Hi, I'd like us to build an unmanned hydrographic survey boat. Survey firms still send two people out in a dinghy to measure the depth of lakes, reservoirs and slow rivers. Ours should run planned lines by itself, tie every depth to a position good to a couple of centimetres, know its heading even when stopped, turn on the spot, warn of obstacles and send back a live picture. We'd sell about 200 a year through survey-instrument dealers. They also do the repairs, so they must be able to change a damaged drive or sounder head with hand tools and without cutting the hull open.

One person has to get it from an estate car to the water: under 20 kg ready for work, and within 1.25 m long, 0.65 m wide and 0.4 m high once anything tall is taken off. Each carrying point must take 300 N. Payload is 25 kg, counting batteries and instruments. I want 6 hours at 2 m/s from 18.5 V batteries, and 5 m/s to get out of a current. It must float in 250 mm of water, cope with weed, be sealed to IP65 and stay afloat if it's holed. People will grab whatever sticks up, so 30 N at the tip of anything tall mustn't crack the boat. The sounder is a box of 240 x 150 x 50 mm on four M4 fixings, 226 x 128 apart. Its 200 kHz transducer has an M63 x 1.5 thread and an 80 mm flange, and looks straight down.

It's a premium product. Reliability sells it, but we still have to watch the cost. We're a small plastics and light-metal shop: we can't laminate, and 200 a year won't pay for an injection mould the size of a hull.

**Design reasoning**

**What the brief comes down to**

Three weights matter. Ready for work I allow 15.5 kg, of which about 8.5 kg is batteries and instruments. Filling the 25 kg payload adds another 16.5 kg, so the hull must carry 32 kg. Holed, it must float on what is sealed inside it. The other loads are 300 N on a handle, 30 N at an aerial's tip, and the propellers' push.

**One hull, two propellers**

A catamaran would carry the load: 16 kg on a hull 1.0 x 0.2 m, 60% full, sinks it 133 mm. But up to 25 kg of equipment would then have to stand high on a bridge or be shared between two sealed hulls, each with its own hatch, and wired across the gap. One hull keeps it under one hatch. It has a shallow vee bottom of 12.5 degrees, and a small float under a wing on each side to resist rolling.

A rudder behind a single propeller steers only while the boat moves or is driven ahead, so it can't turn the boat on the spot. Two propellers 290 mm apart can, one driving ahead and the other astern. The one that drives ahead, pushing 100 N, alone gives 100 x 0.145 = 14.5 N m. A single propeller with the same disc area would be 77 x 1.41 = 109 mm across, which adds at least 32 mm of draft.

**Shells drawn from sheet**

Hull, deck and lid are vacuum-formed ASA, which stands sunlight. For the hull, a 4 mm sheet stretched to 1.6 times its area leaves a 2.5 mm wall, about 2.7 kg/m². Aluminium of 1.5 mm would weigh 4 kg/m², and the round bow would need press tools. Forming asks for sloping sides and generous radii. The flanges of hull and deck are bonded, placed by two dowels and covered by a rubber fender.

A wall this thin needs backing. Two 3 mm ABS girders, six cross panels and three aluminium floor plates slot together on the bench into a tub. The tub is bonded into the hull, and rigid foam is poured round it. Three sawn blocks (4.5 litres) fill the thickest rooms, where a pour would run hot and bulge the skin. With 10.9 litres poured, that makes 15.4 litres of foam.

**Drives that live in the water**

A motor inside the hull needs a shaft seal and cooling. I let water run through a coated brushless motor instead, which drives its propeller directly. At rest the propeller takes 0.85 N m at 6200 rpm, or 550 W. The motor is rated at 0.85 N m with a peak of 0.95, so a boat held against a bank has little in hand. The speed controllers' current limit must be set to hold 0.85 N m there. At 6 m/s each propeller is estimated to push 35 N. Its pitch of 55 mm at 6800 rpm would advance 6.2 m/s, enough for 5 m/s if the hull's drag allows.

Torque goes from the magnet ring through a stainless plate to the propeller, so the 6 mm shaft doesn't carry it. The aft 686 bearing takes the push ahead. A collar brings the push astern to the front one.

A guard with a titanium grille, slanted at 45 degrees, is meant to keep weed out. It fits over an acetal rail that stays sealed to the hull, and three M4 bolts cross both. A push of 100 N at 49 mm below the bolts makes 4.9 N m; over the 74 mm between the end bolts that is 66 N on each. Guard and duct are small enough to injection-mould, at 400 of each a year. Propellers, motor bases and cones are printed in nylon powder, which needs no tools.

Running astern draws weed in at the outlet, where a gap of 15 mm would also let a finger through to the blades. A ring printed with the tail cone parts it into two of about 7 mm. The ring takes 205 of the outlet's 2400 mm². The pushes and torques given here are reckoned without it, and I allow a tenth more power for the same push. At full power the motors don't have that tenth: 100 N at rest would take 550 x 1.1 = 605 W and about 0.94 N m, but at most 570 W reach a shaft, and 0.85 N m is its rating. So the ring costs push there. About 100 / 1.1 = 91 N are left at rest, which turn the boat with 91 x 0.145 = 13.2 N m, and 35 / 1.1 = 32 N at 6 m/s.

**Through the bottom, and back out**

The transducer sits on a flat boss a little aft of mid-length, 360 mm ahead of the ducts and clear of their wash when the boat runs ahead. Its flange seats on the hull, with a 2.5 mm O-ring in a 1.9 mm groove: a squeeze of 24% whatever the nut's torque. Two anodised aluminium coolers pass through the bottom in the same way, and each leads about 25 W from a speed controller to the water. A tube key reaches all three ring nuts from the hatch once the equipment above is out.

**Heading, and things people grab**

A compass would sit near leads that carry 76 A. Two satellite antennas give heading at rest instead. They stand 715 mm apart, so 10 mm of error between them is 0.8 degrees. A pan-tilt camera and a radar look ahead.

The longest aerial puts 30 x 0.52 = 15.6 N m into the deck. ABS doublers 6 mm thick, with tapped plates behind them, spread this. I estimate about 25 MPa in the skin, against a yield of about 42. The aerials unscrew for transport.

**Power that fails in pieces**

A 35 Ah pack drives and a 15 Ah pack feeds the electronics, so a flat drive battery doesn't silence the boat. Each motor draws up to 700 / 18.5 = 38 A through its own 60 A fuse and switch. The deck button has a pole for each supply. Each supply that leaves the control case has its own current limit, so a shorted lamp doesn't stop the sounder.

The motor phases leave by sealed sockets on the stern and run down to the thrusters in an outside loop. Inside, clips carry the leads along the deck, and all sockets on the two milled cases face up to the hatch.

**A hatch that breathes**

The opening is 350 x 172 mm, so the sounder on its 277 x 150 sled, the packs and the electronics rack all pass. Four knobs pull the lid down onto posts, where the 10 mm sponge is squeezed to 6 mm; between them lid and rim give a little back. Air shut in and warmed by 20 K would gain 7 kPa in a rigid hull, nearly 400 N under the lid. Two membrane vents under the lid let it out.

**Building and repair**

The rails go onto the bare hull first, then tub, foam and the fitted deck. Thrusters, built on the bench, are bolted on from outside. Transducer and coolers go in from below, and the rest through the hatch. The membrane vents follow after a leak test, whose air goes in by their holes. To change a thruster, a dealer undoes one plug and three bolts.

**Against the brief**

- Size: met, within 1.25 x 0.65 x 0.4 m. About 1.1 m long with the cable loops, 579 mm wide, and 352 mm high without aerials.
- Mass: 15.5 kg is an estimate with room below 20, even with the 0.3 kg that the added foam brings; to be weighed.
- Payload: to be tested, and for still water only. At 32 kg the joint of hull and deck lies about at the water, though the hatch's rim is 80 mm higher. Ready for work the joint is about 50 mm clear. A question for the buyer: must it carry 25 kg in waves too? That would take higher hull sides.
- Draft: met, about 204 mm at full load, of the 250 mm allowed.
- Six hours: not shown yet, to be tested. The packs don't share, so each has its own sum. The electronics take about 30 W, or 36 W with converter losses, and the small pack lasts 278 / 36 = 7.7 h. A second 10 W instrument brings it down to 278 / 48 = 5.8 h, a miss that takes a pack of at least 16 Ah. The drives take about 94 W, or 103 W with the tenth allowed for the outlet rings. A 30 Ah pack would last only 555 / 103 = 5.4 h; the one of 35 Ah lasts 35 x 18.5 / 103 = 6.3 h. It is 96 mm long, which leaves 8 mm to the small pack for the straps. But 6.3 h is only 5% in hand on an estimated draw, with nothing off for cold or age. The draw must be measured, at full payload too, and the pack enlarged if it falls short.
- 5 m/s: to be tested. First the hull's drag must be worked out, against the 2 x 32 = 64 N that the propellers push at 6 m/s.
- Afloat when holed: missed at full payload. At working weight I estimate about 10 kg to spare; to be tested. Full payload lacks 32 - 25 = 7 kg, so at least 8 litres more foam must go in under the deck. If leads and fittings leave too little room there, the hull's sides must rise, within the 48 mm left below 0.4 m.
- Handles: to be tested. Each end takes 150 N on a plate with a 100 mm edge, only 0.6 MPa of shear in the skin, but the deck's bending is unproven.
- 30 N on an aerial, and IP65: to be tested.
- Sounder and transducer: met, both fit as given. The sled has four M4 studs 226 x 128 mm apart; the boss has a 64 mm hole for the M63 thread, in a flat that takes the 80 mm flange.
- Planned lines, position, heading, turning on the spot, picture and obstacle warning: provided for, to be tested afloat.
- Weed: grilles at the inlets and rings at the outlets, to be tested ahead and astern, together with the thrust that the rings cost.
- Repair by dealers: met for thrusters and transducer, with hand tools and the tube key, and no cut in the hull.
- Cost: not costed. Tooling, bought parts and labour are to be priced for 200 boats a year before release.

The drives go to neutral when commands cease. Nobody ashore can reach the deck button, so the remote control has a stop too: a latching output of its receiver opens both drive switches, whatever the controller does. Its range is to be tested.

The model below doesn't have the 8 litres of added foam yet. They must be in before release; the hull's sides wait for the foam's fit and the buyer's answer.

design.py (build123d, millimetres) builds the pieces and their assembly, and ends with product, the parts list, where each made piece names the folder of its shop programs. Its other words: bodies: what moves as one, the first standing still; joins: how the copies of a body hold; joints: a tree, each at 0 in the pose drawn; cables: drawn only; order: each copy with the way it comes from, and how far; show: about six seconds of the product at work; yearly: how many are made in a year; spec: the ratings, loads, sizes and flows of such a product; drives: what moves each axis; tools: tool points with their payload; balances: it walks, flies, swims or balances; tolerances: datums, sizes and fits that matter, by piece. Part 1 of 4:

FILE: design.py
import functools
import math

from build123d import *


# The boat's own frame: x aft from the bow, y to starboard, z up from the joint of hull and deck.
WALL = 2.5
GLUE_LINE = 0.14  # between the flanges of hull and deck
DOWELS, DOWEL_D, DOWEL_LONG, DOWEL_SEAT = [Pos(15, 0), Pos(992, 0)], 3, 6, 2.9  # they are pressed into the hull's flange, under the fender, and place the deck
BLEND = 4  # the usual small radius on the shells
SIDES = (-1, 1)  # port, starboard
BOTTOM = (Align.CENTER, Align.CENTER, Align.MIN)
TOP = (Align.CENTER, Align.CENTER, Align.MAX)

# An outline in plan: x of its nose, x of its shoulder, half its width, and how full it is at nose and shoulder.
FLANGE = (9, 470, 190, 0.62, 0.61)
WING = [(499, 190, 80), (650, 285, 70), (833, 285, 60), (918, 195, 50), (998, 193, 28)]  # x, y and radius of each corner
FENDER_OUT, FENDER_IN, FENDER_HIGH = 4.5, 12, 12
BUMPER_OUT, BUMPER_IN, BUMPER_HIGH, BUMPER_END, BUMPER_TAPER = 12, 15, 23, 184, 22

# Hull
HULL_TOP, HULL_FOOT, HULL_DEEP = (28, 480, 172, 0.54, 0.61), (132, 660, 166, 0.42, 0.58), 145
TRANSOM, TRANSOM_RAKE, TRANSOM_RADIUS = 981, 2, 8
KEEL_Z, DEADRISE, KEEL_RADIUS, CHINE_RADIUS = -130, 12.5, 120, 7
FOREFOOT = [(0, -10), (110, -82), (300, -130), (520, KEEL_Z)]  # the keel's curve up to the stem: x, z of its poles
FLOAT_SIDE = [(602, 10), (694, -84), (793, -84), (857, 10)]  # x, z
FLOAT_SECTION = [(120, 10), (120, -89), (233, -63), (245, 10)]  # y, z
BOSS_X, BOSS_LONG, BOSS_WIDE, BOSS_Z, BOSS_DRAFT = 610, 200, 96, -133, 55  # the keel's boss round the transducer

# Deck
SIDE_DECK, SIDE_DECK_TOP = (27, 470, 174, 0.6, 0.62), (38, 470, 168, 0.6, 0.62)
BEVEL_FOOT, BEVEL_TOP = (-20, 470, 203, 0.62, 0.62), (84, 470, 139, 0.6, 0.62)
SIDE_DECK_Z = (-12, 40)
GNSS_X = (209, 924)
FOREDECK = Plane((GNSS_X[0], 0, 27), x_dir=(1, 0, 0), z_dir=(0, 0, 1)).rotated((0, -2, 0))
TRUNK_FOOT, TRUNK_CROWN, TRUNK_FOOT_Z, TRUNK = (230, 470, 169, 0.84, 0.66), (316, 470, 130, 0.83, 0.42), 12, 61
BACK_TOP, BACK_SLOPE = 935, 37
BACK = Plane((BACK_TOP, 0, TRUNK), x_dir=(1, 0, 0), z_dir=(0, 0, 1)).rotated((0, 90 - BACK_SLOPE, 0))  # its x runs down the slope
POD_X, POD_Y, POD_WIDE, POD_TOP, POD_LONG, POD_RADIUS = 372, -65, 60, 99, 70, 20
PEDESTAL_D, PEDESTAL_TOP = 90, 76
AERIAL_X, AERIAL_Y, NICHE_X, NICHE_Y = 466, 98, 873, 146
NICHE_LONG, NICHE_BACK, NICHE_FLOOR = 46, 130, 22

# Hatch
LID, LID_END, LID_FOOT, LID_EAVE, LID_TOP, LID_BEVEL = (457, 585, 123, 0.55, 0.56), 858, 63, 81, 89, 13
COAMING_GAP, COAMING_TOP = 7, 80.5
HATCH, HATCH_END, HATCH_RADIUS = (482, 565, 86, 0.6, 0.6), 832, 14  # the opening under the lid
GASKET_WIDE, GASKET_THICK = 8, 10  # sponge of 12 kPa; the knobs squeeze it to 6, where the lid stops on the posts, and between them lid and rim give 1.3 back
SPONGE, SPONGE_STOP = 3, 2  # the gaskets of the camera and of both cases, and the rings that stop their screws
KNOBS = [(x, side * 102) for x in (577, 833) for side in SIDES]
KNOB_STUD, KNOB_WASHER = 12, (6.4, 18, 1.6)  # the washer's bore, outside and thickness
POST_HIGH = LID_TOP - WALL - COAMING_TOP
GASKET_SUNK = (GASKET_THICK - POST_HIGH) / 2  # the sponge is drawn at its free thickness, as far into the rim as into the lid
VENT_X, VENT_Y, VENT_HOLE, VENT_D, VENT_THICK = 705, 103, 8, 14, 0.3  # membranes on the rim, outside the gasket and sheltered by the lid, let the hull's air out and in as it warms and cools

# Fittings on the deck
GNSS_SEATS = [FOREDECK.location, Pos(GNSS_X[1], 0, PEDESTAL_TOP)]
GNSS_D, GNSS_FLANGE, GNSS_CUP_D, GNSS_CUP, GNSS_CAP_D, GNSS_HIGH, GNSS_BOLTS = 82, 4, 67, 9, 64, 22, 74
GNSS_STUD, GNSS_STUD_END, TNC_THREAD, TNC_END = 16, -5, 11.11, -14  # an M16 x 1 stud, which ends in a TNC socket, 7/16-28
AERIAL_SEATS = [Pos(AERIAL_X, AERIAL_Y, TRUNK), Pos(AERIAL_X, -AERIAL_Y, TRUNK), Pos(NICHE_X, -NICHE_Y, NICHE_FLOOR), Pos(NICHE_X, NICHE_Y, NICHE_FLOOR)]
AERIAL_HIGH = {"bridge": 520, "modem": 295, "radio": 390, "whip": 287}
N_FLANGE, N_HOLES, N_THREAD, N_PLATE, AERIAL_HOLE = 25.4, 18.2, 15.9, 2, 16.5  # N-type flange socket, 5/8-24
CAMERA, CAMERA_BOLTS, CAMERA_EYE = Pos(382, 30, TRUNK), 80, 54
RADAR = Plane((POD_X, POD_Y, 80), x_dir=(0, -1, 0), z_dir=(-1, 0, 0)).location
BUTTON = Pos(894, 89, TRUNK)
LAMP_X, LAMP_Z = (484, 806), 44
TRUNK_SLOPE = math.degrees(math.atan2(TRUNK + 1 - TRUNK_FOOT_Z, TRUNK_FOOT[2] - TRUNK_CROWN[2]))


def on_trunk_side(x, side, z):
    return Pos(x, side * (TRUNK_FOOT[2] - (z - TRUNK_FOOT_Z) / math.tan(math.radians(TRUNK_SLOPE))), z) * Rot(-side * TRUNK_SLOPE, 0, 0)


LAMPS = [on_trunk_side(x, side, LAMP_Z) for side in SIDES for x in LAMP_X]
SOCKETS = [BACK.location * Pos(32, side * 109) for side in SIDES]
SOCKET_FLANGE, SOCKET_HOLES, SOCKET_MOUTH = 34, 26, Rot(0, BACK_SLOPE, 0)  # the mouth looks straight aft
BOW_HANDLE, BOW_HANDLE_Y = FOREDECK.location * Pos(-81, 0), 74
STERN_HANDLE, STERN_HANDLE_Y = BACK.location * Pos(24, 0), 67
HANDLE_CAP, HANDLE_SCREWS, HANDLE_WASHER = (28, 26, 7), 13, (4.3, 9, 0.8)
HANDLE_ENDS = [BOW_HANDLE * Pos(0, side * BOW_HANDLE_Y) * Rot(0, 0, 90) for side in SIDES] + [STERN_HANDLE * Pos(0, side * STERN_HANDLE_Y) for side in SIDES]
NUT_PLATE = 5  # tapped plates under the deck spread each fitting's load, and let it be unscrewed from outside; its screws place them while the glue is wet
AERIAL_PLATE, NICHE_PLATE = (34, 34, 6), (34, 25, 3)  # length, width, corner radius
# Doublers bonded under the aerials' feet lead a push on a rod into the deck's corners; 30 N at the longest rod's tip strains the skin to 25 MPa
DOUBLER, DOUBLER_RADIUS, DOUBLER_BOND = 6, 5, 0.15  # the large one's bond line takes up the unevenness of the formed skin
DOUBLER_PLAN = [(446, 40), (425, 80), (395, 100), (395, 113), (450, 124), (545, 124), (545, 105), (505, 75), (478, 35)]  # x, y of its starboard half: it crosses the trunk ahead of the hatch
NICHE_STRIP, NICHE_SECTION = NICHE_PLATE[0], [(-14, 0), (14.3, 0), (21.5, DOUBLER), (-14, DOUBLER)]  # its length; outboard and down from the aerial's axis, with a bevel that lies on the side deck

# Thrusters, in their own frame: z aft along the shaft from the duct's front edge, y toward the hull
DUCT_X, MOUNT_Y, MOUNT = 972, 133, 56  # MOUNT: from the shaft to the hull
VEE_APEX = KEEL_Z - KEEL_RADIUS * (1 / math.cos(math.radians(DEADRISE)) - 1)
PADS = [Plane((DUCT_X, side * MOUNT_Y, VEE_APEX + MOUNT_Y * math.tan(math.radians(DEADRISE))), x_dir=(0, 1, 0), z_dir=(1, 0, 0)).location * Rot(0, 0, side * DEADRISE) for side in SIDES]
THRUSTERS = [pad * Pos(0, -MOUNT) for pad in PADS]
TUBE_R, BORE_R, SPIGOT_R, SPIGOT, DUCT_R, DUCT_LONG, OUTLET_R = 43, 39, 42, 12, 46, 56, 32.5
SHEER = DUCT_R - THRUSTERS[0].position.Z  # the joint's height over the lowest point of the ducts
MOUTH = Plane((0, 0, -109), x_dir=(1, 0, 0), z_dir=(0, 0, 1)).rotated((135, 0, 0))  # its z points out of the guard
GUARD_WIDE, GUARD_FLANGE, GUARD_GASKET, GUARD_PLATE = 56, 12, 1, 3
GUARD_BED = 0.8  # what the screws leave of the guard's gasket
GUARD_BOLTS = (-107, -70, -33)  # they cross guard and shoe from outboard, so that the thruster comes off while the hull stays sealed
SHOE, SHOE_ENDS, SHOE_SCREWS = (24.4, 11), (-136.5, -24.5), (-125, -88, -51)  # a rail under the hull, which the guard's flange fits over
GRILLE_SCREWS, GRILLE_THICK, GRILLE_PILOT, GRILLE_DEEP = [(-35, 0), (35, 0), (0, 51), (0, -51)], 2, 1.7, 6.2
GRILLE_SLOT, GRILLE_BAR, GRILLE_SPINE, GRILLE_LUG = 10.5, 2, 5, 3.4  # three quarters open; it bears 200 N when weed blocks it
LIP, LIP_R = 2.5, 39.8  # the grille lies behind the mouth's lip, on which the boat stands ashore
LEAD_D, LEAD_Z, LEAD_R, LEAD_PITCH, LEAD_Y, LEAD_BEND = 2.5, -17.5, 13, 4, 52, 8  # where the three motor leads rise, and run aft under the hull
OUTLET, BOOT_R, BOOT_BORE, BOOT_SEAT, BOOT_END = Pos(0, MOUNT - 3, 15) * Rot(-45, 0, 0), 8.5, 6.1, (2.5, 14), 60  # where the cable leaves
GRIP_R, BOOT_GROOVE, GROOVE_DEEP = BOOT_R - 0.3, (7, 10), 1  # cap and guard close face to face and squeeze the boot onto the cable; the cap's rib lies in the boot's groove
CAP_R, CAP_FRONT, CAP_EAR, CAP_SCREW_X, LUG_START, LUG_END, LUG_THICK = 11.2, -2, 7, 14, 3.5, 18, 4
ARM_ANGLES, ARM_PAD, ARM_TIP_R = (45, 135, 225, 315), 9, 40
HUB_R, WEB, WEB_END, HUB_END = 22, -10, -6, -1  # the motor and all in it
MOTOR_BOLTS, MOTOR_FLANGE_D, FLANGE_FLAT, PILOT_D, PILOT_END = 25, 32, 9.5, 17, -9
FLAT_PLAY, LEAD_WINDOW = 0.3, (12.5, 5.2)  # in the motor base: the play at the flange's flat, and the window for the leads beside it
STATOR_D, STATOR_BORE, STACK, WINDING = 32, 16, (3.5, 29.5), 3
TUBE_END, TUBE_BORE, SHAFT_D, END_PLAY = 32, 11.5, 6, 0.1
BEARING_D, BEARING_WIDE, BEARING_RING = 13, 5, 8.2  # size 686, sealed; the aft one takes the push ahead, the front one the push astern
ROTOR_D, IRON_BORE, MAGNET_BORE, ROTOR_END, PLATE_END = 40, 37, 33, 36, 38.5
COLLAR_D, COLLAR_LONG, COLLAR_NOSE = 13, 7, 0.7
COLLAR_END = PILOT_END - END_PLAY - COLLAR_NOSE
# Behind its grille, and without the ring in its outlet, this propeller takes 0.8 N m at 6800 rpm and 6 m/s, and pushes 35 N; at rest it takes 0.85 N m at 6200 rpm, and pushes 100 N
PROP_R, PROP_PITCH, BLADES, PROP_END, PROP_BOLTS = 38.5, 55, 3, 41.5, 21
COOLING_D = 4  # water goes in behind the propeller, through the motor, and out ahead of the hub
CIRCLIP_GROOVE, CIRCLIP_D, CIRCLIP_THICK = 4, 9, 0.7  # DIN 6799 size 4
NOSE_TIP, NOSE_SEAT, TAIL_START, TAIL_R = -44, -17, 44.5, 20.5

# Through the bottom: each has a flange outside, which seats on the hull with an O-ring in its groove, and a ring nut inside.
# They go in last, and a tube key with four pins reaches each nut through the hatch, so that they can be tightened or changed. Their z points into the hull, from its outer face
TRANSDUCER_D, TRANSDUCER_FLANGE, TRANSDUCER_TOP = 63, 80, 22
SEAT = Pos(BOSS_X, 0, BOSS_Z)
COOLER_X, COOLER_Y, COOLER_D, COOLER_FLANGE, COOLER_TOP, COOLER_FLAT = 770, 60, 50, 66, 14.5, 23.5  # each leads a speed controller's 25 W to the water, 15 K below it
COOLERS = [Pos(COOLER_X, side * COOLER_Y, VEE_APEX + COOLER_Y * math.tan(math.radians(DEADRISE))) * Rot(side * DEADRISE, 0, 0) for side in SIDES]
THROUGH_PITCH, THROUGH_PLAY, THROUGH_FLANGE = 1.5, 0.5, 4
CORD, SEAL_DEEP, SEAL_WIDE, COOLER_SEAL, TRANSDUCER_SEAL = 2.5, 1.9, 3.3, 56, 68  # the O-rings' cord, their grooves and their bores
RING_WALL, RING_HIGH, RING_LEAD, KEY_HOLE, KEY_DEEP, KEY_WINDOW = 6.25, 9, 1, 3, 5, 82  # the ring nuts, the holes for the key's pins, and the key's way through the battery cradle
ESC, ESC_HOLES, ESC_EAR, ESC_TAPPED = (70, 32, 18), 39, 2, 7

# Inside the hull
# Girders, bulkheads, frames and floor plates slot together on the bench into a tub. Its vee centres it in the hull, and the girders' tails stop on the transom.
# Sawn foam blocks on its sides and stern take up the thickest rooms, where a pour would run hot and bulge the skin. Foam is poured round them, in layers.
# It backs the skin, and a flooded boat floats with 10 kg to spare over its working weight.
SIDE_FOAM, SIDE_FOAM_X, STERN_FOAM = (360, 50, 80), 630, (110, 160, 90)  # length, width, height
TUB_X, TUB_Y, TUB_TOP, PANEL, GIRDER_LAP = (221, 848), 92, -5, 3, 8  # TUB_X and TUB_Y: inside
FLOOR, SHEET = -78, 2  # FLOOR: the top of the frames
TRAY_TOP = FLOOR + SHEET
BULKHEAD_X, FRAME_X = (TUB_X[0] - PANEL, TUB_X[1]), (320, 420, 506, 666)
BULKHEAD_TABS, FRAME_TAB, TAB_HIGH, TAB_WIDE, TAB_PLAY, EAR, NOSE_TAB_Y = (-56, -22), -86, 8, 16, 0.2, 24, 30
SOUNDER_TRAY_X, CRADLE_X, TRAY_X = (TUB_X[0], 503), (504, 671), (672, 830)
CRADLE_CHEEKS, CHEEK_Y, CHEEK_HIGH = (533, 642), 72, 20
STRAP_Y, STRAP_WIDE, STRAP = 56, 20, 1.5
PACKS = {"drive": (561, 96, 140, 120), "service": (640, 46, 140, 120)}  # middle x, length, width, height; each lifts straight out through the hatch by its loop
PACK_SOCKETS, LOOP_HIGH, LOOP_WIDE = {"drive": ("QS8", -27), "service": ("XT60", 27)}, 24, 16  # the socket in each pack's top, and its y
# The sounder stands on a sled. It slides forward under two keepers, and two screws under the hatch hold it.
SLED_X, SLED_TOP = (224, 501), TRAY_TOP + SHEET
KEEPERS, SLED_SCREWS = ([(x, side * y) for side in SIDES] for x, y in ((230, 55), (493, 16)))
KEEPER_NECK, KEEPER_GAP, KEEPER_HEAD, KEEPER_HIGH = 8, SHEET + 0.3, 14, 3.8
SOUNDER_X, SOUNDER, SOUNDER_FOOT, SOUNDER_PLUG_Y = 359, (240, 150, 50), 3, 45
SOUNDER_STUDS = [(SOUNDER_X + x * 113, y * 64) for x in SIDES for y in SIDES]
# Power unit and control unit are one rack, which four screws under the hatch hold. Each case stands on its cover, with its sockets upward.
POWER_X, CASE_X, RACK_Y, RACK_EAR, SPACER = 728, 772, 74, 14, 35
RACK_SCREWS, SPACERS = ([(x, side * RACK_Y) for x in places for side in SIDES] for places in ((680, 820), (724, 800)))
CASE, CASE_WALL, CASE_HOLES, BOARD, BOARD_RADIUS = (120, 130), 4, (107, 117), 1.6, 2
CASE_HIGH, CASE_LEDGE = {"power": 30, "control": 46}, {"power": 9, "control": 18}  # from the face that has the sockets
POWER_AT, POWER_BOARD, POWER_HOLES = Pos(17, 0), (70, 102), (60, 92)
CONTROL_BOARD, CONTROL_HOLES = (100, 98), (88, 86)
CARD_AT, CARD, CARD_HOLES, CARD_LIFT = (-24, 0), (46, 71), (40, 65), 11  # the satellite receiver's card
SHELF_Z = TRAY_TOP + SHEET + SPACER
POWER_UNIT = Pos(POWER_X, 0, TRAY_TOP + SHEET + SPONGE_STOP + CASE_HIGH["power"]) * Rot(180, 0, 0)
UNIT = Pos(CASE_X, 0, SHELF_Z + SHEET + SPONGE_STOP + CASE_HIGH["control"]) * Rot(180, 0, 0)


def ports(x, *across):
    """Places on a case's face, their z outward; across is to starboard."""
    return [Rot(180, 0, 0) * Pos(x, y) for y in across]


RJ45_PORTS, M12_PORTS, SMA_PORTS = ports(-44, 20, -20), ports(-16, 42, 14, -14, -42) + ports(44, -27, 0, 27), ports(14, -45, -27, -9, 9, 27, 45)
DRIVE_PORTS, GLAND_PORTS = ports(-40, -40, 40), ports(-40, 0)
CLIP_X, CLIP_Z, CLIP, CLIP_GATE = (570, 680), 42, (26, 16, 14), 2.5


def nose_curves(shape, z=0.0):
    nose, shoulder, half, blunt, full = shape
    for side in SIDES:
        Bezier((nose, 0, z), (nose, side * blunt * half, z), (shoulder - full * (shoulder - nose), side * half, z), (shoulder, side * half, z))


def outline(shape, z, end):
    """A closed outline at height z, round in front and square at x = end."""
    shoulder, half = shape[1:3]
    with BuildLine() as line:
        nose_curves(shape, z)
        Polyline((shoulder, half, z), (end, half, z), (end, -half, z), (shoulder, -half, z))
    return line.wire()


def drawn_in(shape, at_nose, at_sides=None):
    return (shape[0] + at_nose, shape[1], shape[2] - (at_nose if at_sides is None else at_sides), *shape[3:])


def mound(foot, z0, crown, z1, inset=0.0, ends=(1040, 1040)):
    """The solid between two outlines, with its sloping sides moved in by inset."""
    nose, sides, end = (inset * math.hypot(1, run / (z1 - z0)) for run in (crown[0] - foot[0], crown[2] - foot[2], ends[1] - ends[0]))
    return Solid.make_loft([outline(drawn_in(shape, nose, sides), z, x - end) for shape, z, x in zip((foot, crown), (z0, z1), ends)], ruled=True)


def creases(part, where=lambda middle: True):
    """The edges at which two faces of part meet at an angle, and whose middle lies where asked."""
    meet = {}
    for face in part.faces():
        for edge in face.edges():
            meet.setdefault(edge, []).append(face)
    return [e for e, f in meet.items() if len(f) == 2 and where(e @ 0.5) and f[0].normal_at(e @ 0.5).get_angle(f[1].normal_at(e @ 0.5)) > 2]


@functools.cache
def flange_line():
    shoulder, half = FLANGE[1:3]
    corners = WING + [(x, -y, r) for x, y, r in WING[::-1]]
    with BuildLine() as line:
        nose_curves(FLANGE)
        FilletPolyline((shoulder, half), *[c[:2] for c in corners], (shoulder, -half), radius=[c[2] for c in corners])
    return line.wire()


def keel_boss(inset):
    with BuildPart() as boss:
        for rise in (-2, 24):
            grow = rise * math.tan(math.radians(BOSS_DRAFT)) - inset / math.cos(math.radians(BOSS_DRAFT))
            with BuildSketch(Plane((BOSS_X, 0, BOSS_Z + rise))) as lens:
                with BuildLine():
                    for side in SIDES:
                        ThreePointArc((-BOSS_LONG / 2, 0), (0, side * BOSS_WIDE / 2), (BOSS_LONG / 2, 0))
                make_face()
                fillet(lens.vertices(), 16)
                offset(amount=grow)
        loft(ruled=True)
        split(bisect_by=Plane.XY.offset(BOSS_Z + inset))
        fillet(boss.edges().group_by(Axis.Z)[0], 6 - inset)
    return boss.part


def wing_float(inset):
    with BuildPart() as pod:
        for plane, corners, mode in ((Plane.XZ, FLOAT_SIDE, Mode.ADD), (Plane.YZ, FLOAT_SECTION[::-1], Mode.INTERSECT)):
            with BuildSketch(plane):
                Polygon(*corners[:: -1 if plane == Plane.YZ else 1], align=None)
                if inset:
                    offset(amount=-inset)
            extrude(amount=1000, both=True, mode=mode)
        fillet(creases(pod.part, lambda p: p.Z < 0 and p.Y > FLOAT_SECTION[0][0] + 5), 9 - inset)
    return pod.part


@functools.cache
def vee_bottom(inset):
    """All that lies above the bottom: one vee section, carried along the keel."""
    rise = math.radians(DEADRISE)
    keel = Edge.make_bezier(*[(x, 0, z) for x, z in FOREFOOT])

    def section(at):
        apex = inset / math.cos(rise) - KEEL_RADIUS * (1 / math.cos(rise) - 1)
        with BuildSketch(at) as vee:
            Polygon((0, apex), (200, apex + 200 * math.tan(rise)), (200, 190), (-200, 190), (-200, apex + 200 * math.tan(rise)), align=None)
            fillet(vee.vertices().sort_by(Axis.Y)[0], KEEL_RADIUS - inset)
        return vee.sketch.face()

    start = Plane(keel @ 0, x_dir=(0, 1, 0), z_dir=keel % 0)
    path = Wire([keel, Edge.make_line(keel @ 1, (1050, 0, KEEL_Z))])
    return Solid.sweep(section(start), path)


@functools.cache
def hull_skin(inset=0.0):
    """The hull as one solid, from its flange down; inset gives the room inside it."""
    with BuildPart() as skin:
        add(mound(HULL_FOOT, -HULL_DEEP, HULL_TOP, 5, inset))
        add(vee_bottom(inset), mode=Mode.INTERSECT)
        fillet(creases(skin.part, lambda p: p.Z < 0 and p.X < 1000), CHINE_RADIUS - inset)
        split(bisect_by=Plane((TRANSOM, 0, 0)).rotated((0, 90 + TRANSOM_RAKE, 0)).offset(-inset), keep=Keep.BOTTOM)
        fillet(creases(skin.part, lambda p: p.Z < 0), TRANSOM_RADIUS - 2 - inset)
        add([wing_float(inset), wing_float(inset).mirror(Plane.XZ), keel_boss(inset)])
        split(bisect_by=Plane.XY.offset(2), keep=Keep.BOTTOM)
        fillet(creases(skin.part, lambda p: p.Z < 0), BLEND + inset)
        with Locations((500, 0, inset - WALL)):
            Box(1100, 700, 10, align=BOTTOM)
        fillet(creases(skin.part, lambda p: 0 < p.X < 1000 and abs(p.Y) < 300), BLEND - 1 + inset)
    return skin.part


def radar_pod(inset):
    with BuildPart() as pod:
        with BuildSketch(Plane.YZ.offset(POD_X + inset)) as arch:
            with Locations((POD_Y, POD_TOP - inset)):
                Trapezoid(POD_WIDE + 8 - 2 * inset, 60 - inset, 85, align=(Align.CENTER, Align.MAX))
            fillet(arch.vertices().group_by(Axis.Y)[-1], POD_RADIUS - inset)
        extrude(amount=POD_LONG + 20)
        split(bisect_by=Plane((POD_X + POD_LONG, 0, TRUNK)).rotated((0, 75, 0)).offset(-inset), keep=Keep.BOTTOM)
        fillet(creases(pod.part, lambda p: p.Z > 50 and p.X > POD_X + 10), 12 - inset)
        fillet(creases(pod.part, lambda p: p.Z > 50), BLEND + 2 - inset)
    return pod.part


def pedestal(inset):
    with BuildPart() as drum:
        with Locations((GNSS_X[1], 0, PEDESTAL_TOP - inset)):
            Cone(PEDESTAL_D / 2 + 4 - inset, PEDESTAL_D / 2 - inset, PEDESTAL_TOP + 8 - inset, align=TOP)
        fillet(drum.edges().sort_by(Axis.Z)[-1], BLEND - inset)
    return drum.part


def coaming(inset):
    with BuildPart() as rim:
        add(mound(drawn_in(LID, COAMING_GAP - 0.5), TRUNK - 10, drawn_in(LID, COAMING_GAP + 1), COAMING_TOP + 1, inset, (LID_END - COAMING_GAP + 0.5, LID_END - COAMING_GAP - 1)))
        split(bisect_by=Plane.XY.offset(COAMING_TOP - inset), keep=Keep.BOTTOM)
        fillet(creases(rim.part, lambda p: TRUNK < p.Z < COAMING_TOP - 5), 9 - inset)
        fillet(rim.edges().group_by(Axis.Z)[-1], BLEND - inset)
    return rim.part


def niche(inset):
    with BuildPart() as pocket:
        with BuildSketch(Plane((NICHE_X, NICHE_BACK - inset, NICHE_FLOOR - inset))):
            RectangleRounded(NICHE_LONG + 2 * inset, 80, 8 + inset, align=(Align.CENTER, Align.MIN))
        extrude(amount=50, taper=-3)
        fillet(pocket.edges().group_by(Axis.Z)[0], 2 + inset)
    return pocket.part


@functools.cache
def deck_skin(inset=0.0):
    """The deck as one solid, from its flange up; inset gives the room inside it."""
    low, high = SIDE_DECK_Z
    inboard = lambda p: p.Z > 0 and p.X < 1000
    root = BLEND - 1 + 0.8 * inset  # the sheet stays a little thicker where it first touches the tool
    with BuildPart() as skin:
        add(mound(SIDE_DECK, low + 2, SIDE_DECK_TOP, high - 2, inset))
        add(mound(BEVEL_FOOT, low, BEVEL_TOP, high, inset, (1030, 1030)), mode=Mode.INTERSECT)
        fillet(creases(skin.part, lambda p: 0 < p.Z < 25 and p.X < 1000), 8 - inset)
        split(bisect_by=FOREDECK.offset(-inset), keep=Keep.BOTTOM)
        fillet(creases(skin.part, lambda p: abs(FOREDECK.to_local_coords(p).Z + inset) < 0.1 and p.X < 470 and p.Z < high - 3), 12 - inset)
        add(mound(TRUNK_FOOT, TRUNK_FOOT_Z, TRUNK_CROWN, TRUNK + 1, inset, (1020, 1020)))
        split(bisect_by=Plane.XY.offset(TRUNK - inset), keep=Keep.BOTTOM)
        split(bisect_by=Plane.YZ.offset(1010), keep=Keep.BOTTOM)
        fillet(creases(skin.part, lambda p: p.Z > TRUNK - 5 and p.X < 1000), 10 - inset)
        fillet(creases(skin.part, inboard), 8 + inset)
        split(bisect_by=BACK.offset(-inset), keep=Keep.BOTTOM)
        fillet(creases(skin.part, inboard), 5 - inset)
        add([radar_pod(inset), pedestal(inset), coaming(inset)])
        split(bisect_by=Plane.XY.offset(-5))
        fillet(creases(skin.part, inboard), root)
        with Locations((500, 0, WALL - inset)):
            Box(1100, 700, 10, align=TOP)
        fillet(creases(skin.part, lambda p: 0 < p.X < 1000 and abs(p.Y) < 300), root)
        add([niche(inset), niche(inset).mirror(Plane.XZ)], mode=Mode.SUBTRACT)
        fillet(creases(skin.part, lambda p: abs(p.X - NICHE_X) < NICHE_LONG and NICHE_BACK - 10 < abs(p.Y) < 185 and p.Z > 5), BLEND + 1 - inset)
    return skin.part


@functools.cache
def lid_skin(inset=0.0):
    with BuildPart() as skin:
        add(mound(drawn_in(LID, -0.5), LID_FOOT - 10, drawn_in(LID, 1.5), LID_TOP + 1, inset, (LID_END + 0.5, LID_END - 1.5)))
        run = LID_BEVEL / (LID_TOP - LID_EAVE)
        below, above = 1 - run * (LID_EAVE - LID_FOOT + 12), 1 + run * (LID_TOP + 2 - LID_EAVE)
        add(mound(drawn_in(LID, below), LID_FOOT - 12, drawn_in(LID, above), LID_TOP + 2, inset, (LID_END - below, LID_END - above)), mode=Mode.INTERSECT)
        split(bisect_by=Plane.XY.offset(LID_TOP - inset), keep=Keep.BOTTOM)
        fillet(creases(skin.part, lambda p: p.Z > LID_FOOT - 5), 7 - inset)
    return skin.part


def grid(across, along=None):
    return [Pos(x * across / 2, y * (along or across) / 2) for x in SIDES for y in SIDES]


def ring(diameter, count, start=0):
    return [Rot(0, 0, start + k * 360 / count) * Pos(diameter / 2, 0) for k in range(count)]


STOP_RING, RING_GRIP = {3: 6, 4: 8}, 0.25  # the stop rings' outside, by screw, and how tightly their gasket holds them
FLIP, UPWARD = Rot(180, 0, 0), Rot(-90, 0, 0)  # UPWARD: in a thruster's frame, z toward the hull
GNSS_SCREWS = [seat * at for seat in GNSS_SEATS for at in ring(GNSS_BOLTS, 4, 45)]
AERIAL_SCREWS = [seat * at for seat in AERIAL_SEATS for at in grid(N_HOLES)]
SOCKET_SCREWS = [seat * at for seat in SOCKETS for at in grid(SOCKET_HOLES)]
CAMERA_SCREWS = [CAMERA * at for at in ring(CAMERA_BOLTS, 3)]
HANDLE_BOLTS = [end * Pos(side * HANDLE_SCREWS / 2, 0) for end in HANDLE_ENDS for side in SIDES]
POSTS = [Pos(x, y, COAMING_TOP) for x, y in KNOBS]
VENTS = [Pos(VENT_X, side * VENT_Y, COAMING_TOP) for side in SIDES]
HULL_BOLTS = [pad * Pos(0, 0, z) * UPWARD for pad in PADS for z in SHOE_SCREWS]
ARM_SCREWS = [Rot(0, 0, angle) * Pos(0, 0, SPIGOT / 2) * Rot(0, 90, 0) for angle in ARM_ANGLES]  # z outward, from the shaft
MOTOR_SCREWS, PROP_SCREWS, COOLING_HOLES = ring(MOTOR_BOLTS, 3, 30), ring(PROP_BOLTS, 3, 60), ring(PROP_BOLTS, 3)
LEADS = [(k * LEAD_PITCH, math.sqrt(LEAD_R**2 - (k * LEAD_PITCH) ** 2)) for k in (-1, 0, 1)]
DECK_HOLES = [(3.4, GNSS_SCREWS + AERIAL_SCREWS + SOCKET_SCREWS), (4.5, CAMERA_SCREWS + HANDLE_BOLTS), (10.5, POSTS), (AERIAL_HOLE, AERIAL_SEATS), (16.5, LAMPS + [RADAR]), (19.5, [BUTTON]), (22, SOCKETS), (25, GNSS_SEATS + [CAMERA]),
              (DOWEL_D + 0.2, [at * Pos(0, 0, WALL) for at in DOWELS]), (VENT_HOLE, VENTS)]


def profile(*points):
    """Half a section through the z axis, as (radius, z), ready to be revolved."""
    with BuildSketch(Plane.XZ) as section:
        Polygon(*points, align=None)
    return section.sketch


# ---------------------------------------------------------------- shells


def within_flange():
    return Solid.extrude(Pos(0, 0, -200) * Face(flange_line()), (0, 0, 400))


def hatch_outline(grow=0.0):
    with BuildSketch() as plan:
        add(Face(outline(drawn_in(HATCH, -grow), 0, HATCH_END + grow)))
        fillet(plan.vertices().group_by(Axis.X)[-1], HATCH_RADIUS + grow)
    return plan.sketch


def cooler_opening():
    with BuildSketch() as opening:
        Circle(COOLER_D / 2 + THROUGH_PLAY)
        split(bisect_by=Plane.YZ.offset(-COOLER_FLAT - THROUGH_PLAY))
        fillet(opening.vertices(), 5)
    return opening.sketch


def make_hull():
    with BuildPart() as hull:
        add(hull_skin())
        split(bisect_by=Plane.XY.offset(-GLUE_LINE / 2), keep=Keep.BOTTOM)
        add(hull_skin(WALL), mode=Mode.SUBTRACT)
        add(within_flange(), mode=Mode.INTERSECT)
        with Locations(*HULL_BOLTS):
            Cylinder(5.5 / 2, 4 * WALL, mode=Mode.SUBTRACT)
        with Locations(*DOWELS):
            Cylinder(DOWEL_SEAT / 2, 4 * WALL, mode=Mode.SUBTRACT)
        with Locations(SEAT):
            Cylinder(TRANSDUCER_D / 2 + THROUGH_PLAY, 4 * WALL, mode=Mode.SUBTRACT)
        for at in COOLERS:
            with BuildSketch(Plane((at * Pos(0, 0, WALL / 2)).position)):
                add(cooler_opening())
            extrude(amount=12, both=True, mode=Mode.SUBTRACT)
    return hull.part


def make_deck():
    with BuildPart() as deck:
        add(deck_skin())
        split(bisect_by=Plane.XY.offset(GLUE_LINE / 2))
        add(deck_skin(WALL), mode=Mode.SUBTRACT)
        add(within_flange(), mode=Mode.INTERSECT)
        with BuildSketch(Plane.XY.offset(COAMING_TOP)):
            add(hatch_outline())
        extrude(amount=2 * WALL, both=True, mode=Mode.SUBTRACT)
        for size, places in DECK_HOLES:
            with Locations(*places):
                Cylinder(size / 2, 2 * WALL + 1, mode=Mode.SUBTRACT)
    return deck.part


def make_lid():
    with BuildPart() as lid:
        add(lid_skin())
        split(bisect_by=Plane.XY.offset(LID_FOOT))
        add(lid_skin(WALL), mode=Mode.SUBTRACT)
        with Locations(*[(x, y, LID_TOP) for x, y in KNOBS]):
            Cylinder(7 / 2, 4 * WALL, mode=Mode.SUBTRACT)
    return lid.part


def make_hatch_gasket():
    with BuildPart() as gasket:
        with BuildSketch():
            add(hatch_outline(GASKET_WIDE))
            add(hatch_outline(), mode=Mode.SUBTRACT)
        extrude(amount=GASKET_THICK)
    return gasket.part


def edge_section(inward, outward, high):
    """The outline of a strip on the flange's edge, drawn at the stem with its round side outboard."""
    with BuildSketch() as section:
        with Locations((FLANGE[0] + (inward - outward) / 2, 0)):
            Rectangle(inward + outward, high)
        fillet(section.vertices().group_by(Axis.X)[0], 0.42 * high)
        fillet(section.vertices().group_by(Axis.X)[-1], 2.5)
    return section.sketch


def make_fender():
    with BuildPart() as fender:
        with BuildSketch(Plane.XZ):
            add(edge_section(FENDER_IN, FENDER_OUT, FENDER_HIGH))
            with Locations((FLANGE[0], 0)):
                Rectangle(2 * FENDER_IN, 2 * WALL, align=(Align.MIN, Align.CENTER), mode=Mode.SUBTRACT)
        sweep(path=flange_line())
    return fender.part


def round_the_bow(section, reach=0.5):
    """The section carried along the flange's edge, to both sides of the stem."""
    with BuildLine() as bow:
        nose_curves(FLANGE)
    half = Solid.sweep(Plane.XZ * section.face(), Wire([bow.edges()[0].trim(0, reach)]))
    return half.fuse(half.mirror(Plane.XZ))


def bumper_groove():
    with BuildSketch() as groove:
        add(edge_section(FENDER_IN + 10, FENDER_OUT, FENDER_HIGH))
    return round_the_bow(groove.sketch, 0.55)


def make_bumper():
    with BuildPart() as bumper:
        add(round_the_bow(edge_section(BUMPER_IN, BUMPER_OUT, BUMPER_HIGH)))
        add(bumper_groove(), mode=Mode.SUBTRACT)
        with BuildSketch():
            Polygon((-20, -200), (BUMPER_END - BUMPER_TAPER, -200), (BUMPER_END - BUMPER_TAPER, -166), (BUMPER_END, -150), (BUMPER_END, 150), (BUMPER_END - BUMPER_TAPER, 166), (BUMPER_END - BUMPER_TAPER, 200), (-20, 200), align=None)
        extrude(amount=BUMPER_HIGH, both=True, mode=Mode.INTERSECT)
    return bumper.part


# ---------------------------------------------------------------- deck fittings

POST = dict(neck=11, flange=15, flange_high=2, thread=10, long=12, tapped=10)  # a blind M6 socket with an M10 x 1 shank


def make_hatch_post():
    with BuildPart() as post:
        neck, flange, thread, tip = POST["neck"] / 2, POST["flange"] / 2, POST["thread"] / 2, -POST["long"]
        revolve(profile((0, tip), (thread - 0.7, tip), (thread, tip + 0.7), (thread, -2), (thread - 0.7, -2), (thread - 0.7, 0), (flange, 0), (flange, POST["flange_high"]), (neck, POST["flange_high"]), (neck, POST_HIGH), (0, POST_HIGH)), Axis.Z)
        deep = POST_HIGH - POST["tapped"]
        revolve(profile((0, deep - 4), (2.5, deep - 2.5), (2.5, deep), (3, deep), (3, POST_HIGH), (0, POST_HIGH)), Axis.Z, mode=Mode.SUBTRACT)
    return post.part


def make_knob():
    with BuildPart() as knob:
        with BuildSketch(Plane.XY.offset(6)) as star:
            Circle(14.5)
            with PolarLocations(18, 7):
                Circle(5, mode=Mode.SUBTRACT)
            fillet(star.vertices(), 3)
        extrude(amount=7)
        fillet(knob.edges().group_by(Axis.Z)[-1], 2)
        with BuildSketch(Plane.XZ):  # its crown
            with BuildLine():
                RadiusArc((0, 14.5), (10.5, 13), 37.5)
                Polyline((10.5, 13), (0, 13), (0, 14.5))
            make_face()
        revolve(axis=Axis.Z)
        revolve(profile((0, 0), (6.5, 0), (7, 4), (11, 6), (0, 6)), Axis.Z)
        Cylinder(3, KNOB_STUD, align=TOP)
    return knob.part


def make_vent():
    with BuildPart() as vent:
        Cylinder(VENT_D / 2, VENT_THICK, align=BOTTOM)
    return vent.part


def make_antenna_base():
    with BuildPart() as base:
        rim, cup, seat = GNSS_D / 2, GNSS_CUP_D / 2, GNSS_CAP_D / 2
        hole = GNSS_STUD / 2 + 0.25
        revolve(profile((hole, 0), (rim, 0), (rim, GNSS_FLANGE - 0.5), (rim - 0.5, GNSS_FLANGE), (cup, GNSS_FLANGE), (cup, GNSS_CUP), (seat, GNSS_CUP), (seat, GNSS_FLANGE - 1), (hole, GNSS_FLANGE - 1)), Axis.Z)
        with Locations(*ring(GNSS_BOLTS, 4, 45)):
            Cylinder(3.4 / 2, 3 * GNSS_FLANGE, mode=Mode.SUBTRACT)
    return base.part


def make_gnss_antenna():
    with BuildPart() as antenna:
        with Locations((0, 0, GNSS_FLANGE - 1)):
            Cylinder(GNSS_CAP_D / 2 - 0.15, GNSS_HIGH - GNSS_FLANGE + 1, align=BOTTOM)
        fillet(antenna.edges().sort_by(Axis.Z)[-1], 7)
        stud, socket = GNSS_STUD / 2, TNC_THREAD / 2
        revolve(profile((0, TNC_END), (socket, TNC_END), (socket, GNSS_STUD_END), (stud, GNSS_STUD_END), (stud, GNSS_FLANGE - 1), (0, GNSS_FLANGE - 1)), Axis.Z)
    return antenna.part


TNC_MOUTH, TNC_TAIL = GNSS_STUD_END - 1.5, (16, 0, -25.5)


def make_tnc_plug():
    with BuildPart() as plug:
        revolve(profile((0, -30), (4.5, -30), (4.5, -20), (7.5, -20), (7.5, TNC_MOUTH), (TNC_THREAD / 2, TNC_MOUTH), (TNC_THREAD / 2, TNC_END), (0, TNC_END)), Axis.Z)
        with Locations(TNC_TAIL):
            Cylinder(2.5, TNC_TAIL[0], align=TOP, rotation=(0, 90, 0))
    return plug.part


def make_aerial_socket():
    with BuildPart() as socket:
        with BuildSketch():
            RectangleRounded(N_FLANGE, N_FLANGE, 2)
            with Locations(*grid(N_HOLES)):
                Circle(1.7, mode=Mode.SUBTRACT)
        extrude(amount=N_PLATE)
        revolve(profile((0, -14), (3, -14), (3, -7), (7.5, -7), (7.5, 1), (N_THREAD / 2, 1), (N_THREAD / 2, 17), (0, 17)), Axis.Z)
    return socket.part


AERIAL_D, AERIAL_FOOT, AERIAL_SLEEVE = 18, 6, 98


def make_aerial_base():
    with BuildPart() as base:
        with BuildSketch(Plane.XZ) as section:
            r, thread = AERIAL_D / 2, N_THREAD / 2
            Polygon((thread, AERIAL_FOOT), (r + 0.3, AERIAL_FOOT), (r + 0.3, 32), (r + 0.6, 40), (r + 2.5, 56), (r + 0.3, 72), (r + 0.5, AERIAL_SLEEVE), (7, AERIAL_SLEEVE), (7, AERIAL_SLEEVE - 25), (0, AERIAL_SLEEVE - 25), (0, 17), (thread, 17), align=None)
            fillet([v for v in section.vertices() if 38 < v.Y < 75 and v.X > r], 20)
        revolve(axis=Axis.Z)
    return base.part


def make_aerial_rod(high):
    with BuildPart() as radome:
        r = AERIAL_D / 2
        revolve(profile((0, AERIAL_SLEEVE - 25), (6.95, AERIAL_SLEEVE - 25), (6.95, AERIAL_SLEEVE), (r, AERIAL_SLEEVE), (r, high - 19), (r + 1.5, high - 19), (r + 1.5, high), (0, high)), Axis.Z)
        fillet(radome.edges().sort_by(Axis.Z)[-1], 2)
    return radome.part


def make_whip():
    with BuildPart() as whip:
        high, thread = AERIAL_HIGH["whip"], N_THREAD / 2
        revolve(profile((thread, AERIAL_FOOT), (9.3, AERIAL_FOOT), (9.3, 28), (5.5, 36), (3.5, 92), (2, 96), (1.6, high - 16), (3.5, high - 15), (3.5, high - 1), (2.5, high), (0, high), (0, 17), (thread, 17)), Axis.Z)
    return whip.part


CAMERA_FOOT, CAMERA_BASE, CAMERA_BAND, CAMERA_RING, DOME_R = SPONGE_STOP, 18, 34, 42, 33


def make_camera_gasket():
    with BuildPart() as gasket:
        with BuildSketch():
            Circle(56)
            Circle(13, mode=Mode.SUBTRACT)
            with Locations(*ring(CAMERA_BOLTS, 3)):
                Circle((STOP_RING[4] - RING_GRIP) / 2, mode=Mode.SUBTRACT)
        extrude(amount=SPONGE)
    return gasket.part


def make_camera_base():
    with BuildPart() as base:
        revolve(profile((0, -8), (7, -8), (7, CAMERA_FOOT), (56, CAMERA_FOOT), (58.5, 6), (59, CAMERA_BASE), (12, CAMERA_BASE), (12, CAMERA_BASE - 8), (0, CAMERA_BASE - 8)), Axis.Z)
        with Locations(*[at * Pos(0, 0, CAMERA_FOOT) for at in ring(CAMERA_BOLTS, 3)]):
            Cylinder(2, 10, align=BOTTOM, mode=Mode.SUBTRACT)
    return base.part


def make_camera_window():
    with BuildPart() as window:
        revolve(profile((34, CAMERA_BASE), (60.5, CAMERA_BASE), (60.5, CAMERA_BASE + 2), (52, CAMERA_BAND), (34, CAMERA_BAND)), Axis.Z)
    return window.part


def make_camera_bezel():
    with BuildPart() as bezel:
        revolve(profile((34, CAMERA_BAND), (51.5, CAMERA_BAND), (47, CAMERA_RING - 1), (44, CAMERA_RING), (34, CAMERA_RING)), Axis.Z)
    return bezel.part


def make_camera_dome():
    with BuildPart() as dome:
        with BuildSketch(Plane.XZ):
            with Locations((0, CAMERA_EYE)):
                Circle(DOME_R)
                Rectangle(2 * DOME_R, CAMERA_EYE - CAMERA_RING, align=(Align.CENTER, Align.MAX))
            with Locations((0, CAMERA_RING)):
                Rectangle(2 * DOME_R + 8, 2, align=(Align.CENTER, Align.MIN))
                Rectangle(2 * DOME_R - 3, CAMERA_EYE - CAMERA_RING, align=(Align.CENTER, Align.MIN), mode=Mode.SUBTRACT)
                Rectangle(90, 40, align=(Align.CENTER, Align.MAX), mode=Mode.SUBTRACT)
            with Locations((0, CAMERA_EYE)):
                Circle(DOME_R - 1.5, mode=Mode.SUBTRACT)
            split(bisect_by=Plane.YZ)
        revolve(axis=Axis.Z)
    return dome.part


def make_camera_pan_head():
    with BuildPart() as head:
        revolve(profile((0, CAMERA_BASE - 7.9), (11.9, CAMERA_BASE - 7.9), (11.9, CAMERA_BASE + 0.2), (30, CAMERA_BASE + 0.2), (30, CAMERA_EYE), (0, CAMERA_EYE)), Axis.Z)
        with Locations((0, 0, CAMERA_EYE)):
            Sphere(30, arc_size1=0)
            Cylinder(30.5, 36, rotation=(90, 0, 0), mode=Mode.SUBTRACT)
            Cylinder(4, 46, rotation=(90, 0, 0), mode=Mode.SUBTRACT)
    return head.part


def make_camera_lens():
    with BuildPart() as lens:
        with Locations((0, 0, CAMERA_EYE)):
            Sphere(29.5)
            Box(60, 35.6, 60, mode=Mode.INTERSECT)
            Cylinder(3.95, 45.6, rotation=(90, 0, 0))
        with Locations((-29, 0, CAMERA_EYE)):
            Cylinder(9, 10, rotation=(0, 90, 0), mode=Mode.SUBTRACT)
    return lens.part


RADAR_SIZE, RADAR_UP, RADAR_BACK, RADAR_THICK = (70, 52), 10, 7, 19
RADAR_SCREWS, RADAR_RIM = (61, 43), 3.5


def make_radar_back():
    with BuildPart() as back:
        with BuildSketch(Plane.XY.offset(1)):
            with Locations((0, RADAR_UP)):
                RectangleRounded(*RADAR_SIZE, 4)
        extrude(amount=RADAR_BACK - 1)
        with Locations((0, RADAR_UP, 1)), GridLocations(*RADAR_SCREWS, 2, 2):  # the sunk heads of the screws that close it
            Cylinder(2.8, 2.5, align=BOTTOM, mode=Mode.SUBTRACT)
            with Locations((0, 0, 0.5)):
                Cylinder(2.2, 2, align=BOTTOM)
        revolve(profile((0, -10), (8, -10), (8, 0), (12, 0), (12, 1), (0, 1)), Axis.Z)  # an M16 x 1 stud round its lead
    return back.part


def make_radar_face():
    with BuildPart() as face:
        with BuildSketch(Plane.XY.offset(RADAR_BACK)):
            with Locations((0, RADAR_UP)):
                RectangleRounded(*RADAR_SIZE, 4)
        extrude(amount=RADAR_THICK - RADAR_BACK - 2)
        fillet(face.edges().group_by(Axis.Z)[-1], 2)
        with BuildSketch(Plane.XY.offset(RADAR_THICK - 2)):
            with Locations((0, RADAR_UP)):
                RectangleRounded(*[size - 2 * RADAR_RIM for size in RADAR_SIZE], 4)
        extrude(amount=2, taper=35)
    return face.part


def make_lamp():
    with BuildPart() as lamp:
        revolve(profile((0, -16), (8, -16), (8, 0), (10.5, 0), (10.5, 1.5), (9, 3), (7.5, 3), (7.5, 6), (0, 6)), Axis.Z)
        fillet(lamp.edges().sort_by(Axis.Z)[-1], 2.8)
    return lamp.part


def make_button():
    with BuildPart() as button:
        revolve(profile((0, -30), (7, -30), (7, -18), (9.5, -18), (9.5, 0), (13.5, 0), (13.5, 1), (11, 3), (8.5, 3), (8.5, 1.5), (7, 1.5), (7, 3), (0, 3)), Axis.Z)
    return button.part


def make_thruster_socket():
    with BuildPart() as socket:
        with BuildSketch():
            RectangleRounded(SOCKET_FLANGE, SOCKET_FLANGE, 4)
            with Locations(*grid(SOCKET_HOLES)):
                Circle(1.7, mode=Mode.SUBTRACT)
        extrude(amount=2)
        with Locations(SOCKET_MOUTH):
            Cylinder(10, 60)
        split(bisect_by=Plane.XY)
        Cylinder(10, 12, align=TOP)
    return socket.part


PLUG_START, PLUG_END = 17, 62

def make_thruster_plug():
    with BuildPart() as plug:
        with BuildSketch(Plane.XZ):
            with BuildLine():
                ring_end = PLUG_START + 19
                ThreePointArc((11, PLUG_START), (14, PLUG_START + 9), (10, ring_end))  # the locking ring
                Polyline((10, ring_end), (9, ring_end), (9, 50), (7.5, 50), (7.5, PLUG_END), (0, PLUG_END), (0, 30), (10, 30), (10, PLUG_START), (11, PLUG_START))
            make_face()
            with Locations((7.5, 56)), GridLocations(0, 3.5, 1, 3):  # the ribs of its bend relief
                Circle(0.9, mode=Mode.SUBTRACT)
        revolve(axis=Axis.Z)
    return plug.part


def handle_cap():
    with BuildPart() as cap:
        with BuildSketch() as plan:
            RectangleRounded(*HANDLE_CAP[:2], 7)
        extrude(amount=HANDLE_CAP[2])
        fillet(cap.edges().group_by(Axis.Z)[-1], 2)
    return cap.part


def ribbed_grip(path, start, end):
    with BuildPart() as grip:
        middle = path.trim(start, end)
        with BuildSketch(Plane(middle @ 0, z_dir=middle % 0)):
            Circle(8.5)
        sweep(path=middle)
        with Locations(*[Plane(middle @ (k / 12), z_dir=middle % (k / 12)).location for k in range(1, 12)]):
            Cylinder(9.7, 5)
    return grip.part


def make_bow_handle():
    with BuildPart() as handle:
        ends = [Pos(0, side * BOW_HANDLE_Y) * Rot(0, 0, 90) for side in SIDES]
        bow = Edge.make_three_point_arc((-10, -BOW_HANDLE_Y + 7, 4.5), (-43, 0, 15), (-10, BOW_HANDLE_Y - 7, 4.5))
        for side in SIDES:  # a strap arches from each end cap over to the grip
            root, tip = Vector(-8, side * (BOW_HANDLE_Y - 7), 0), bow @ (0.5 + side * 0.34)
            run = Vector(tip.X, tip.Y) - root
            with BuildSketch(Plane(root, x_dir=run, z_dir=run.cross(Vector(0, 0, 1)))):
                with BuildLine():
                    Spline((0, 3.5), (0.2 * run.length, 14), (0.55 * run.length, 17), (run.length, tip.Z))
                trace(line_width=3)
            extrude(amount=6.5, both=True)
        add([ribbed_grip(bow, 0.14, 0.86), *[end * handle_cap() for end in ends]])
        with Locations(*[end * Pos(side * HANDLE_SCREWS / 2, 0) for end in ends for side in SIDES]):
            Cylinder(2.25, 30, mode=Mode.SUBTRACT)
    return handle.part


def make_stern_handle():
    with BuildPart() as handle:
        for side in SIDES:
            root = (STERN_HANDLE * Pos(-12, 0, 3.5)).position
            with BuildSketch(Plane.XZ.offset(-side * STERN_HANDLE_Y)):
                with BuildLine():
                    Spline((root.X, root.Z), (root.X - 1, 68), (root.X + 11, 76), (root.X + 27, 64), (root.X + 40, 42))
                trace(line_width=3)
            extrude(amount=10, both=True)
        grip = Edge.make_spline([(983, -STERN_HANDLE_Y, 48), (989, -48, 27), (991, 0, 17), (989, 48, 27), (983, STERN_HANDLE_Y, 48)])
        add([ribbed_grip(grip, 0, 1), *[end * handle_cap() for end in HANDLE_ENDS[2:]]])
        with Locations(*HANDLE_BOLTS[4:]):
            Cylinder(2.25, 2 * HANDLE_CAP[2] + 1, mode=Mode.SUBTRACT)
    return handle.part


NUT_PLATES = {  # outline (a diameter, or length, width and corner radius), opening, thread, and its holes
    "handle": ((*HANDLE_CAP[:2], 4), 0, 4, ring(HANDLE_SCREWS, 2)),
    "antenna": ((GNSS_D - 1,), GNSS_BOLTS - 12, 3, ring(GNSS_BOLTS, 4, 45)),
    "aerial": (AERIAL_PLATE, AERIAL_HOLE, 3, grid(N_HOLES)),
    "niche": (NICHE_PLATE, AERIAL_HOLE, 3, grid(N_HOLES)),
    "socket": ((SOCKET_FLANGE + 2, SOCKET_FLANGE + 2, 4), 22, 3, grid(SOCKET_HOLES)),
}


def make_nut_plate(kind):
    size, opening, d, holes = NUT_PLATES[kind]
    with BuildPart() as plate:
        with BuildSketch():
            if len(size) == 1:
                Circle(size[0] / 2)
            else:
                RectangleRounded(*size)
            if opening:
                Circle(opening / 2, mode=Mode.SUBTRACT)
            with Locations(*holes):
                Circle(d / 2, mode=Mode.SUBTRACT)
        extrude(amount=NUT_PLATE)
    return plate.part


def aerial_holes():
    with BuildSketch() as holes:
        Circle(AERIAL_HOLE / 2)
        with Locations(*grid(N_HOLES)):
            Circle(1.7)
    return holes.sketch


def make_aerial_doubler():
    with BuildPart() as doubler:
        with BuildSketch() as plan:
            Polygon(*[(x, -y) for x, y in DOUBLER_PLAN], *DOUBLER_PLAN[::-1], align=None)
            fillet(plan.vertices(), DOUBLER_RADIUS)
            with Locations(*[(AERIAL_X, side * AERIAL_Y) for side in SIDES]):
                add(aerial_holes(), mode=Mode.SUBTRACT)
        extrude(amount=DOUBLER)
    return doubler.part


def make_niche_doubler():
    with BuildPart() as doubler:
        with BuildSketch(Plane.YZ):
            Polygon(*NICHE_SECTION, align=None)
        extrude(amount=NICHE_STRIP / 2, both=True)
        extrude(aerial_holes(), DOUBLER, mode=Mode.SUBTRACT)
    return doubler.part


# ---------------------------------------------------------------- thrusters

GUARD_TOP = MOUNT - GUARD_BED
GUARD_NOSE, GUARD_SHOULDER, GUARD_WALL, GUARD_WEB, GUARD_DRAFT = -162.5, -140, 3, 15.5, 0.6
GUARD_FACE = Plane(Pos(0, GUARD_TOP) * UPWARD)  # against the hull: x across, y forward
BOLT_Y, BOLT_HOLE, NUT_SEAT, NUT_POCKET = GUARD_TOP - GUARD_FLANGE / 2, 4.2, 22, 7.2  # a pocket on each side takes a bolt's head or its nut
CROSS_BOLTS = [Pos(0, BOLT_Y, z) * Rot(0, 90, 0) for z in GUARD_BOLTS]  # z to starboard
SHOE_HOLES = [(0, -z) for z in SHOE_SCREWS]
LEAD_WAY, LEAD_FLOOR, RIB, NECK = 13, 49, 2.2, 11
GUARD_ROOT, POCKET_CORNER = GUARD_WALL / 2, 1.8  # the radii where the guard's walls meet: at their roots, and in its pockets' corners
WEB_NOSE, BOLT_BOSS = -148, NUT_POCKET + 5.5  # where the webs end in the flange, and the width of its bosses round the bolts
RIB_ROOT, SHOE_PLAY = 0.5, 0.5  # the ribs' roots clear the shoe's square ends
NECK_END = OUTLET.position.Z + GUARD_TOP - OUTLET.position.Y  # where the cradle's face rises from the guard's
CAP_SCREWS = [Pos(side * CAP_SCREW_X, 0, (LUG_START + BOOT_SEAT[1]) / 2) * Rot(90, 0, 0) for side in SIDES]  # on the cradle's face, z away from the cap
LUG_SEAT = LUG_THICK + (LUG_END - CAP_SCREW_X) * math.tan(math.radians(GUARD_DRAFT))


def guard_plan(inset=0.0):
    with BuildSketch() as plan:
        half = GUARD_WIDE / 2
        Polygon((-half, 0.5), (0, 0), (half, 0.5), (half, -GUARD_SHOULDER), (half - 10, -GUARD_NOSE), (10 - half, -GUARD_NOSE), (-half, -GUARD_SHOULDER), align=None)
        if inset:
            offset(amount=-inset, kind=Kind.INTERSECTION)
        fillet(plan.vertices().filter_by(lambda v: abs(v.X) > 1), 5 - inset)
    return plan.sketch


def drawn_tube(radius, end):
    """A round that narrows toward the mouth by the core's draft."""
    narrow = lambda z: radius + z * math.tan(math.radians(GUARD_DRAFT))
    return Solid.revolve(profile((0, GUARD_NOSE), (narrow(GUARD_NOSE), GUARD_NOSE), (narrow(end), end), (0, end)).face(), 360, Axis.Z)


def guard_bore():
    """The water's way, with seats for the arms of the motor base and lugs for the grille's screws."""
    with BuildPart() as bore:
        add(drawn_tube(BORE_R, SPIGOT))
        for angle in ARM_ANGLES:
            with BuildSketch(Rot(0, 0, angle)):
                Rectangle(ARM_TIP_R + 0.1, ARM_PAD + 0.3, align=(Align.MIN, Align.CENTER))
            extrude(amount=SPIGOT, taper=-GUARD_DRAFT)
        for at in GRILLE_SCREWS:
            with BuildSketch(Pos(0, 1.4, 12) * Pos(MOUTH.from_local_coords(at))):
                RectangleRounded(7.5, 8.5, 1.5)
            lug = extrude(amount=-20, taper=-1, mode=Mode.PRIVATE)
            add(lug.split(MOUTH.offset(-4)), mode=Mode.SUBTRACT)
        split(bisect_by=MOUTH, keep=Keep.BOTTOM)
    return bore.part


def flange_pockets():
    """They lighten the guard's flange between its bolts; the foremost runs across its nose, ahead of the webs."""
    with BuildPart() as pockets:
        with BuildSketch(GUARD_FACE) as plan:
            add(guard_plan(GUARD_WALL))
            Rectangle(2 * GUARD_WEB, -2 * WEB_NOSE, mode=Mode.SUBTRACT)
            with Locations(*[(0, -z) for z in GUARD_BOLTS]):
                Rectangle(GUARD_WIDE, BOLT_BOSS, mode=Mode.SUBTRACT)
            fillet(plan.vertices().filter_by(lambda v: abs(v.X) < GUARD_WEB + 0.1 and v.Y <= -WEB_NOSE or min(abs(v.Y + z) for z in GUARD_BOLTS) < BOLT_BOSS), POCKET_CORNER)
        extrude(amount=GUARD_WALL - GUARD_FLANGE, taper=1)
        split(bisect_by=MOUTH.offset(LIP - GUARD_WALL), keep=Keep.BOTTOM)
        fillet(creases(pockets.part, lambda p: p.Y < GUARD_TOP - 0.1), GUARD_ROOT)
    return pockets.part


def shoe_trough():
    """The room between the guard's webs, down to its tube. Two ribs cross it, and place the shoe."""
    wide, sunk = 2 * (GUARD_WEB - GUARD_WALL), lambda p: p.Y < GUARD_TOP - 0.1
    ribs = [z + end * (RIB / 2 + SHOE_PLAY) for end, z in zip(SIDES, SHOE_ENDS)]
    with BuildPart() as trough:
        with BuildSketch(GUARD_FACE):
            with Locations((0, GUARD_WALL)):
                RectangleRounded(wide, -GUARD_NOSE, POCKET_CORNER, align=(Align.CENTER, Align.MIN))
        extrude(amount=-GUARD_FLANGE - 4, taper=1)
        add(drawn_tube(TUBE_R, 0), mode=Mode.SUBTRACT)
        split(bisect_by=MOUTH.offset(-GUARD_WALL), keep=Keep.BOTTOM)
        fillet(creases(trough.part, sunk), GUARD_ROOT)
        split(bisect_by=Plane.XY.offset(WEB_NOSE - 2 * GUARD_WALL))
        with BuildSketch(GUARD_FACE):
            with Locations(*[(0, -z) for z in ribs]):
                Rectangle(wide + GUARD_WALL, RIB)
        extrude(amount=-GUARD_FLANGE - 4, taper=-1, mode=Mode.SUBTRACT)
        fillet(creases(trough.part, lambda p: sunk(p) and min(abs(p.Z - z) for z in ribs) < RIB), RIB_ROOT)
    return trough.part


@functools.cache
def guard_coring():
    """All that is open toward the hull: pockets in the flange, the shoe's room, the way of the motor leads and the seat of the cable's boot."""
    with BuildPart() as coring:
        add([flange_pockets(), shoe_trough()])
        for start, end, top, foot in ((LEAD_Z - 3, LEAD_Z + 9, GUARD_TOP, BORE_R - 3), (-8, NECK_END + 1.8, GUARD_TOP + 8, LEAD_FLOOR)):
            with BuildSketch(GUARD_FACE.offset(foot - GUARD_TOP)):
                with Locations((0, -(start + end) / 2)):
                    RectangleRounded(LEAD_WAY + 0.4, end - start, POCKET_CORNER)
            way = extrude(amount=top - foot, taper=-1, mode=Mode.PRIVATE)
            add(way.fillet(GUARD_ROOT, way.edges().group_by(Axis.Y)[0]))
        with Locations(OUTLET * Pos(0, 0, BOOT_SEAT[0])):
            Cylinder(GRIP_R, BOOT_SEAT[1] - BOOT_SEAT[0], align=BOTTOM)
    return coring.part


def grille_recess():
    """Open toward the bow, with draft that way."""
    with BuildPart() as recess:
        for ahead, radius in ((0, LIP_R), (6, LIP_R + 0.1)):
            with BuildSketch(Pos(0, 0, -ahead) * MOUTH.location):
                Ellipse(radius, radius * math.sqrt(2))
        loft(ruled=True)
    return recess.part
